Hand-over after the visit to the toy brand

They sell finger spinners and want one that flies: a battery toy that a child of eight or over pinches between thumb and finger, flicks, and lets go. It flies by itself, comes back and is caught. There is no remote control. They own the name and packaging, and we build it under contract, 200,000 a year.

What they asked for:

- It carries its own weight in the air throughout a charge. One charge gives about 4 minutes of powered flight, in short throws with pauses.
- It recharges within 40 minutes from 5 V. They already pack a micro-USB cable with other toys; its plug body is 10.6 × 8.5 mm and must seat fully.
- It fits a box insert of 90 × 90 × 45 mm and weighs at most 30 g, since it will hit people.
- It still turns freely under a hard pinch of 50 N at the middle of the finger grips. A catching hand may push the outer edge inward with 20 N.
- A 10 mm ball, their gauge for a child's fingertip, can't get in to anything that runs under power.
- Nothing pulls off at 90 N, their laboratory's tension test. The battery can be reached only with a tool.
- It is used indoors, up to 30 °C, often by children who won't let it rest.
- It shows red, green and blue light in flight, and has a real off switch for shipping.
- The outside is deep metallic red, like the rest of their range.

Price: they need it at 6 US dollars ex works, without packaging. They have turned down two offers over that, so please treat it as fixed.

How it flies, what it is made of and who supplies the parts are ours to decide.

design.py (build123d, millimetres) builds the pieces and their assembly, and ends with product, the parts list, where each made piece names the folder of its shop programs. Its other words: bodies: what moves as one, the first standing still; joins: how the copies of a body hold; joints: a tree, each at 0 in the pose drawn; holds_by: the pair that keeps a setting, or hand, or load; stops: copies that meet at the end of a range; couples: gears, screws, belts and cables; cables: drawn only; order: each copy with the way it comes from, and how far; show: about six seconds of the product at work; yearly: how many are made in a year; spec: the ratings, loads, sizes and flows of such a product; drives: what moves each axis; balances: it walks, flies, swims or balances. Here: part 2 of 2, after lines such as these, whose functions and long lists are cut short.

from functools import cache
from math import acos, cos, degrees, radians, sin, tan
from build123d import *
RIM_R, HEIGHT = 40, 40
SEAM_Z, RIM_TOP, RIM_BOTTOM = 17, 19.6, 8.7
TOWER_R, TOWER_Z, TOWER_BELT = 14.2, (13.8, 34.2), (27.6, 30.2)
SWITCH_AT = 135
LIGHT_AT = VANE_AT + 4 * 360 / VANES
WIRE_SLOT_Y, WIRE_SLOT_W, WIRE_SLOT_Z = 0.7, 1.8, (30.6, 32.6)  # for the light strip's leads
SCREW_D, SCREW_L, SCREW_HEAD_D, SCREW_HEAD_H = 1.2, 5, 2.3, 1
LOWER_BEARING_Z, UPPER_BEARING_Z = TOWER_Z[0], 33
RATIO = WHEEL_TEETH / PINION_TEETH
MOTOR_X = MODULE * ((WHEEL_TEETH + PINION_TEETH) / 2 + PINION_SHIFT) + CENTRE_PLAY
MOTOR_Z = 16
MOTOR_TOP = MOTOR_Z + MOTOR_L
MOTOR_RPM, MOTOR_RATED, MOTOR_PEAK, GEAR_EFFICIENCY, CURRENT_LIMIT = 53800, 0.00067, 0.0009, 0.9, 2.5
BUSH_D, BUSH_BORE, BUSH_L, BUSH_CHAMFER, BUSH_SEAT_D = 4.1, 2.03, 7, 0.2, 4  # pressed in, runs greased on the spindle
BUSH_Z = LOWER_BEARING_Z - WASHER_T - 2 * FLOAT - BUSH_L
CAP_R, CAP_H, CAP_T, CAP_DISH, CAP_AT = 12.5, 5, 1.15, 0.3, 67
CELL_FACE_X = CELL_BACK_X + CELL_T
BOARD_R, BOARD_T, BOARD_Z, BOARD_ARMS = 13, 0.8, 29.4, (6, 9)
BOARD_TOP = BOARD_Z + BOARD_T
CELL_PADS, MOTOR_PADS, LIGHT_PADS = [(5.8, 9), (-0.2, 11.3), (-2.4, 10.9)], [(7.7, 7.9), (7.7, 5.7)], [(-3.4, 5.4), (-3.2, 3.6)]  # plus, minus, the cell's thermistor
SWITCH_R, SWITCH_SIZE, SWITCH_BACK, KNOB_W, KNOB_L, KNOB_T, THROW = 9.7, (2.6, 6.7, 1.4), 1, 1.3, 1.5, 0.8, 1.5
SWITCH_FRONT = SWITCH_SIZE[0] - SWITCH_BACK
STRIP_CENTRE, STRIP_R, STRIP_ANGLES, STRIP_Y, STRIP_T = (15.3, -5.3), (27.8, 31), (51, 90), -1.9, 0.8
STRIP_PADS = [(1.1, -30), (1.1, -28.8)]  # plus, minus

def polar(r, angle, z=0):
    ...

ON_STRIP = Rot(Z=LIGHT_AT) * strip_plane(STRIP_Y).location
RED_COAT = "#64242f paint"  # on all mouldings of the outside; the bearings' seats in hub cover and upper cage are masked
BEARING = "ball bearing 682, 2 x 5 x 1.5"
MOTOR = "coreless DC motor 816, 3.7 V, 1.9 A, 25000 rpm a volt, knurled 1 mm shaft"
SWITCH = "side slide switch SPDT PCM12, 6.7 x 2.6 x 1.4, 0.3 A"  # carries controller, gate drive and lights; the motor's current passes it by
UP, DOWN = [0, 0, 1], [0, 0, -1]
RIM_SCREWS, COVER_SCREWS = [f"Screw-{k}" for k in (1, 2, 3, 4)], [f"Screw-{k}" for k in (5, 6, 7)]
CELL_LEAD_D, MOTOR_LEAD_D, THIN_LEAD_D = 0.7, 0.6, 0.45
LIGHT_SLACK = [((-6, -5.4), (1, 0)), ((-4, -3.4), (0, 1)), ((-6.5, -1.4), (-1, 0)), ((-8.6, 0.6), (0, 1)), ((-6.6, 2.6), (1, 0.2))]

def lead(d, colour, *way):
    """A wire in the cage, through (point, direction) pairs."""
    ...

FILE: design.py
def hairpin(down, pad, low_z):
    """Slack that lets the control board be lifted out: down into the tower, round, and up through the board's hole, where it is soldered from above."""
    a, b = Vector(*down, low_z), Vector(*pad, low_z)
    rise = Vector(0, 0, (b - a).length / 2)
    return (a + rise, DOWN), ((a + b) / 2, b - a), (b + rise, UP), ((*pad, BOARD_Z), UP)


def cell_lead(d, colour, pad, y, z, down, low_z):
    """Out of the cell's protection board."""
    way = Vector(down[0] - CELL_FACE_X, down[1] - y, 0)
    return lead(d, colour, ((CELL_FACE_X, y, z), way), ((*down, z - way.length), DOWN), *hairpin(down, pad, low_z))


def motor_lead(colour, pad, start, down, low_z):
    """Off the motor's end cap, beside the cover's outer jaw, and down past the end of the board."""
    a, b, bend = Vector(*start, MOTOR_TOP + 0.15), Vector(*down, MOTOR_TOP), 2.2
    way = (b - a).normalized()
    return lead(MOTOR_LEAD_D, colour, (a, way + Vector(0, 0, 0.35)), (b - way * bend + Vector(0, 0, 0.5), way), (b + Vector(0, 0, 0.5 - bend), DOWN), *hairpin(down, pad, low_z))


def light_lead(colour, pad, strip_pad, side, drop_x, arrival):
    """From the light strip up through the tower's slot, and in a slack S over the control board to its pad. side: 1 for the upper lead, -1 for the lower."""
    turn = lambda *v: Vector(v).rotate(Axis.Z, LIGHT_AT)
    y, z = WIRE_SLOT_Y + side * 0.4, BOARD_TOP + 1.8 + side * 0.3
    return lead(THIN_LEAD_D, colour, ((ON_STRIP * Pos(*strip_pad, STRIP_T + 0.1)).position, turn(*arrival)), (turn(drop_x, y - 0.2, z - 3), turn(-0.05, 0.1, 1)),
                (turn(TOWER_R - 1, y, z), turn(-1, 0, 0)), *(((*point, z), (*heading, 0)) for point, heading in LIGHT_SLACK), ((*pad, BOARD_TOP + 0.2), (1, 0.6, -0.6)))


product = {
    "name": "Flying spinner",
    "yearly": 200000,
    "pieces": {
        "Upper cage": {"folder": "upper_cage", "material": "ABS", "finish": RED_COAT},
        "Lower cage": {"folder": "lower_cage", "material": "ABS", "finish": RED_COAT},
        "Hub cover": {"folder": "hub_cover", "material": "ABS", "finish": RED_COAT},
        "Upper cap": {"folder": "upper_cap", "material": "ABS", "finish": RED_COAT},
        "Lower cap": {"folder": "lower_cap", "material": "ABS", "finish": RED_COAT},
        "Switch slider": {"folder": "switch_slider", "material": "ABS", "finish": RED_COAT},
        "Propeller": {"folder": "propeller", "material": "PA6", "finish": "white plastic"},
        "Pinion": {"folder": "pinion", "material": "acetal (POM)", "finish": "white plastic"},
        "Bush": {"folder": "bush", "material": "brass C360", "finish": "brass"},
        "Spindle": {"folder": "spindle", "material": "stainless steel 420", "finish": "stainless steel"},
        "Control board": {"folder": "control_board", "material": "FR4", "finish": "green plastic"},
        "Light strip": {"folder": "light_strip", "material": "FR4", "finish": "black plastic"},
        "Foam pad": {"folder": "foam_pad", "material": "foam", "finish": "black foam"},
        "Cell shield": {"folder": "cell_shield", "material": "PET", "finish": "yellow plastic"},
        "Motor": {"bought": MOTOR, "material": "steel", "finish": "nickel", "grams": 2.7},
        "Motor rotor": {"bought": MOTOR, "material": "steel", "finish": "steel", "grams": 0.7},
        "Cell": {"bought": "lithium polymer cell 601417, 3.7 V, 100 mAh, 25C, 3C charge, 6 x 14 x 19 with protection circuit (trips at 4 A) and 10k thermistor", "finish": "aluminium", "grams": 3.0},
        "Charging socket": {"bought": "micro-USB B socket 10118194, 5 V", "material": "steel", "finish": "nickel", "grams": 0.2},
        "Power switch": {"bought": SWITCH, "material": "steel", "finish": "nickel", "grams": 0.13},
        "Switch knob": {"bought": SWITCH, "finish": "black plastic", "grams": 0.02},
        "Bearing outer ring": {"bought": BEARING, "material": "steel", "finish": "steel", "grams": 0.1},
        "Bearing inner ring": {"bought": BEARING, "material": "steel", "finish": "steel", "grams": 0.05},
        "Thrust washer": {"bought": "PTFE washer 2.1 x 3.2 x 0.3", "material": "PTFE", "finish": "white plastic", "grams": 0.003},
        "Screw": {"bought": f"TAPPING {SCREW_D}x{SCREW_L}", "finish": "nickel"},
    },
    "bodies": {
        # The inner rings are a slip fit on the spindle and the washers float on it; they are counted as turning with it
        "caps": ["Spindle-1", "Upper cap-1", "Lower cap-1", "Bearing inner ring-1", "Bearing inner ring-2", "Thrust washer-1", "Thrust washer-2", "Thrust washer-3"],
        "cage": ["Upper cage-1", "Lower cage-1", "Hub cover-1", "Motor-1", "Cell-1", "Foam pad-1", "Cell shield-1", "Control board-1", "Charging socket-1", "Power switch-1",
                 "Light strip-1", "Bearing outer ring-1", "Bearing outer ring-2", *RIM_SCREWS, *COVER_SCREWS],
        "propeller": ["Propeller-1", "Bush-1"],
        "rotor": ["Motor rotor-1", "Pinion-1"],
        "knob": ["Switch knob-1", "Switch slider-1"],
    },
    "joins": [
        ["Spindle-1", "Upper cap-1", "press"],
        ["Spindle-1", "Lower cap-1", "press"],
        ["Bush-1", "Propeller-1", "press"],
        ["Motor rotor-1", "Pinion-1", "press"],
        ["Motor-1", "Upper cage-1", "press"],
        ["Bearing outer ring-1", "Upper cage-1", "press"],
        ["Bearing outer ring-2", "Hub cover-1", "press"],
        ["Switch knob-1", "Switch slider-1", "press"],
        ["Foam pad-1", "Cell-1", "glue"],  # self-adhesive, as is the shield
        ["Cell shield-1", "Cell-1", "glue"],
        ["Light strip-1", "Upper cage-1", "glue"],
        ["Charging socket-1", "Control board-1", "solder"],
        ["Power switch-1", "Control board-1", "solder"],
    ],
    "joints": [
        {"name": "cage", "type": "hinge", "on": "caps", "moves": "cage", "at": [0, 0, LOWER_BEARING_Z], "axis": UP},
        {"name": "propeller", "type": "hinge", "on": "cage", "moves": "propeller", "at": [0, 0, BUSH_Z + BUSH_L / 2], "axis": UP},
        {"name": "motor", "type": "hinge", "on": "cage", "moves": "rotor", "at": [MOTOR_X, 0, MOTOR_Z], "axis": UP},
        {"name": "power", "type": "slide", "on": "cage", "moves": "knob", "at": polar(SWITCH_R + SWITCH_FRONT, SWITCH_AT, BOARD_TOP + SWITCH_SIZE[2] / 2), "axis": polar(1, SWITCH_AT + 90),
         "range": [-THROW, 0], "holds_by": ["Switch knob-1", "Power switch-1"]},
    ],
    "stops": [{"joint": "power", "at": at, "between": ["Switch knob-1", "Power switch-1"]} for at in (-THROW, 0)],
    "couples": [{"follows": "motor", "drive": "propeller", "ratio": -RATIO, "between": ["Pinion-1", "Propeller-1"]}],
    "drives": [{"joint": "propeller", "by": ["Motor-1", "Motor rotor-1"], "rated": MOTOR_RATED * RATIO * GEAR_EFFICIENCY, "peak": MOTOR_PEAK * RATIO * GEAR_EFFICIENCY,
                "speed": MOTOR_RPM * 6 / RATIO}],
    "balances": True,
    # Rails: VBUS, 5 V 0.25 A from the micro-USB socket to charger U4 and its lamp D2; VBAT, 3.7 V 2.5 A from the cell to the motor stage;
    # VSW, 3.7 V 25 mA (under 0.1 mA asleep or on charge) through the slide switch to the lights and regulator U2; 3 V 5 mA from U2 to controller and sensor.
    # Cell: red and black lead to BT1, and a white one from its thermistor to the charger.
    # Motor, 1.9 A: MOSFET Q1 on the controller's PWM, held to 2.5 A by shunt R11; red and blue lead to J3. Thermistor R13 is bedded against its can.
    # Light strip, 20 mA: transistor Q2, red and black lead to J4. Spin sensor U3 (I2C), switch and socket sit on the board.
    # The switch takes the gate drive away, which stops the motor.
    "cables": [
        cell_lead(CELL_LEAD_D, "red", CELL_PADS[0], 9.2, 25, (1.3, 8.2), 16.4),
        cell_lead(CELL_LEAD_D, "black", CELL_PADS[1], 8.9, 26.8, (-1.2, 6.7), 17.5),
        cell_lead(THIN_LEAD_D, "white", CELL_PADS[2], 9.9, 27.4, (0.6, 9.6), 19.8),
        motor_lead("red", MOTOR_PADS[0], (6.6, 0.8), (10.6, 5.4), 21), motor_lead("blue", MOTOR_PADS[1], (7.2, 0), (11.6, 3.8), 21),
        light_lead("red", LIGHT_PADS[0], STRIP_PADS[0], 1, 16.2, (-0.3, 0.7, 0.8)), light_lead("black", LIGHT_PADS[1], STRIP_PADS[1], -1, 15.4, (-0.7, 0.4, 0.7)),
    ],
    # The light strip has its leads on before it is glued in. All seven are soldered on the control board's top while it is held 10 mm over
    # its seat, the cell's last. Before the cover goes on, a 3 mm bead of neutral-cure silicone, 2 W/m K, is laid from the motor's can over
    # thermistor R13. The bush is greased. None of these is a step here
    "order": [
        {"group": "body", "steps": [
            {"put": ["Upper cage-1"]},
            {"put": ["Bearing outer ring-1", "Bearing inner ring-1"], "from": DOWN, "travel": 5},
            {"put": ["Light strip-1"], "from": DOWN, "travel": 15},
            {"group": "drive", "steps": [{"put": ["Motor-1", "Motor rotor-1"]}, {"put": ["Pinion-1"], "from": DOWN, "travel": 5}]},
            {"put": ["@drive"], "from": UP, "travel": 25},
            {"group": "battery", "steps": [{"put": ["Cell-1"]}, {"put": ["Foam pad-1"], "from": [1, 0, 0], "travel": 5}, {"put": ["Cell shield-1"], "from": UP, "travel": 5}]},
            {"put": ["@battery"], "from": UP, "travel": 22},
            {"group": "electronics", "steps": [{"put": ["Control board-1"]}, {"put": ["Charging socket-1"], "from": UP, "travel": 5},
                                               {"put": ["Power switch-1", "Switch knob-1"], "from": UP, "travel": 5},
                                               {"put": ["Switch slider-1"], "from": polar(1, SWITCH_AT), "travel": 5}]},
            {"put": ["@electronics"], "from": UP, "travel": 15},
            {"group": "cover", "steps": [{"put": ["Hub cover-1"]}, {"put": ["Bearing outer ring-2", "Bearing inner ring-2"], "from": UP, "travel": 5}]},
            {"put": ["@cover"], "from": UP, "travel": 10},
            {"put": COVER_SCREWS, "from": UP, "travel": 8}]},
        {"group": "airscrew", "steps": [{"put": ["Propeller-1"]}, {"put": ["Bush-1"], "from": UP, "travel": 10}]},
        # The spindle stands upright in the lower cap, so that all that is dropped over it stays there until the upper cap shuts the stack
        {"put": ["Lower cap-1"]},
        {"put": ["Spindle-1"], "from": UP, "travel": 8},
        {"put": ["Thrust washer-1"], "from": UP, "travel": 35},
        {"put": ["@airscrew"], "from": UP, "travel": 35},
        {"put": ["Thrust washer-2"], "from": UP, "travel": 28},
        {"put": ["@body"], "from": UP, "travel": 30},
        {"put": ["Thrust washer-3"], "from": UP, "travel": 8},
        {"put": ["Upper cap-1"], "from": UP, "travel": 8},
        {"put": ["Lower cage-1"], "from": DOWN, "travel": 20},
        {"put": RIM_SCREWS, "from": UP, "travel": 20},
    ],
    "show": [
        {"light": True, "seconds": 0.5},
        {"move": {"cage": 180}, "seconds": 1},
        {"move": {"cage": 900, "propeller": -4320}, "seconds": 4, "steady": True},
        {"move": {"power": -THROW}, "seconds": 0.5},
    ],
    # Loads: a hard pinch, and the hand that catches the rim
    "spec": {"size": [2 * RIM_R, 2 * RIM_R, HEIGHT], "grams": 20, "volts": 3.7, "watts": 4.4, "run_hours": 0.07,
             "loads": [{"on": "Upper cap-1", "newtons": 50, "way": DOWN, "at": [0, 0, HEIGHT - CAP_DISH]}, {"on": "Lower cap-1", "newtons": 50, "way": UP, "at": [0, 0, 0]},
                       {"on": "Upper cage-1", "newtons": 20, "way": [-1, 0, 0], "at": [RIM_R - 0.5, 0, SEAM_Z + 0.5]}]},
}
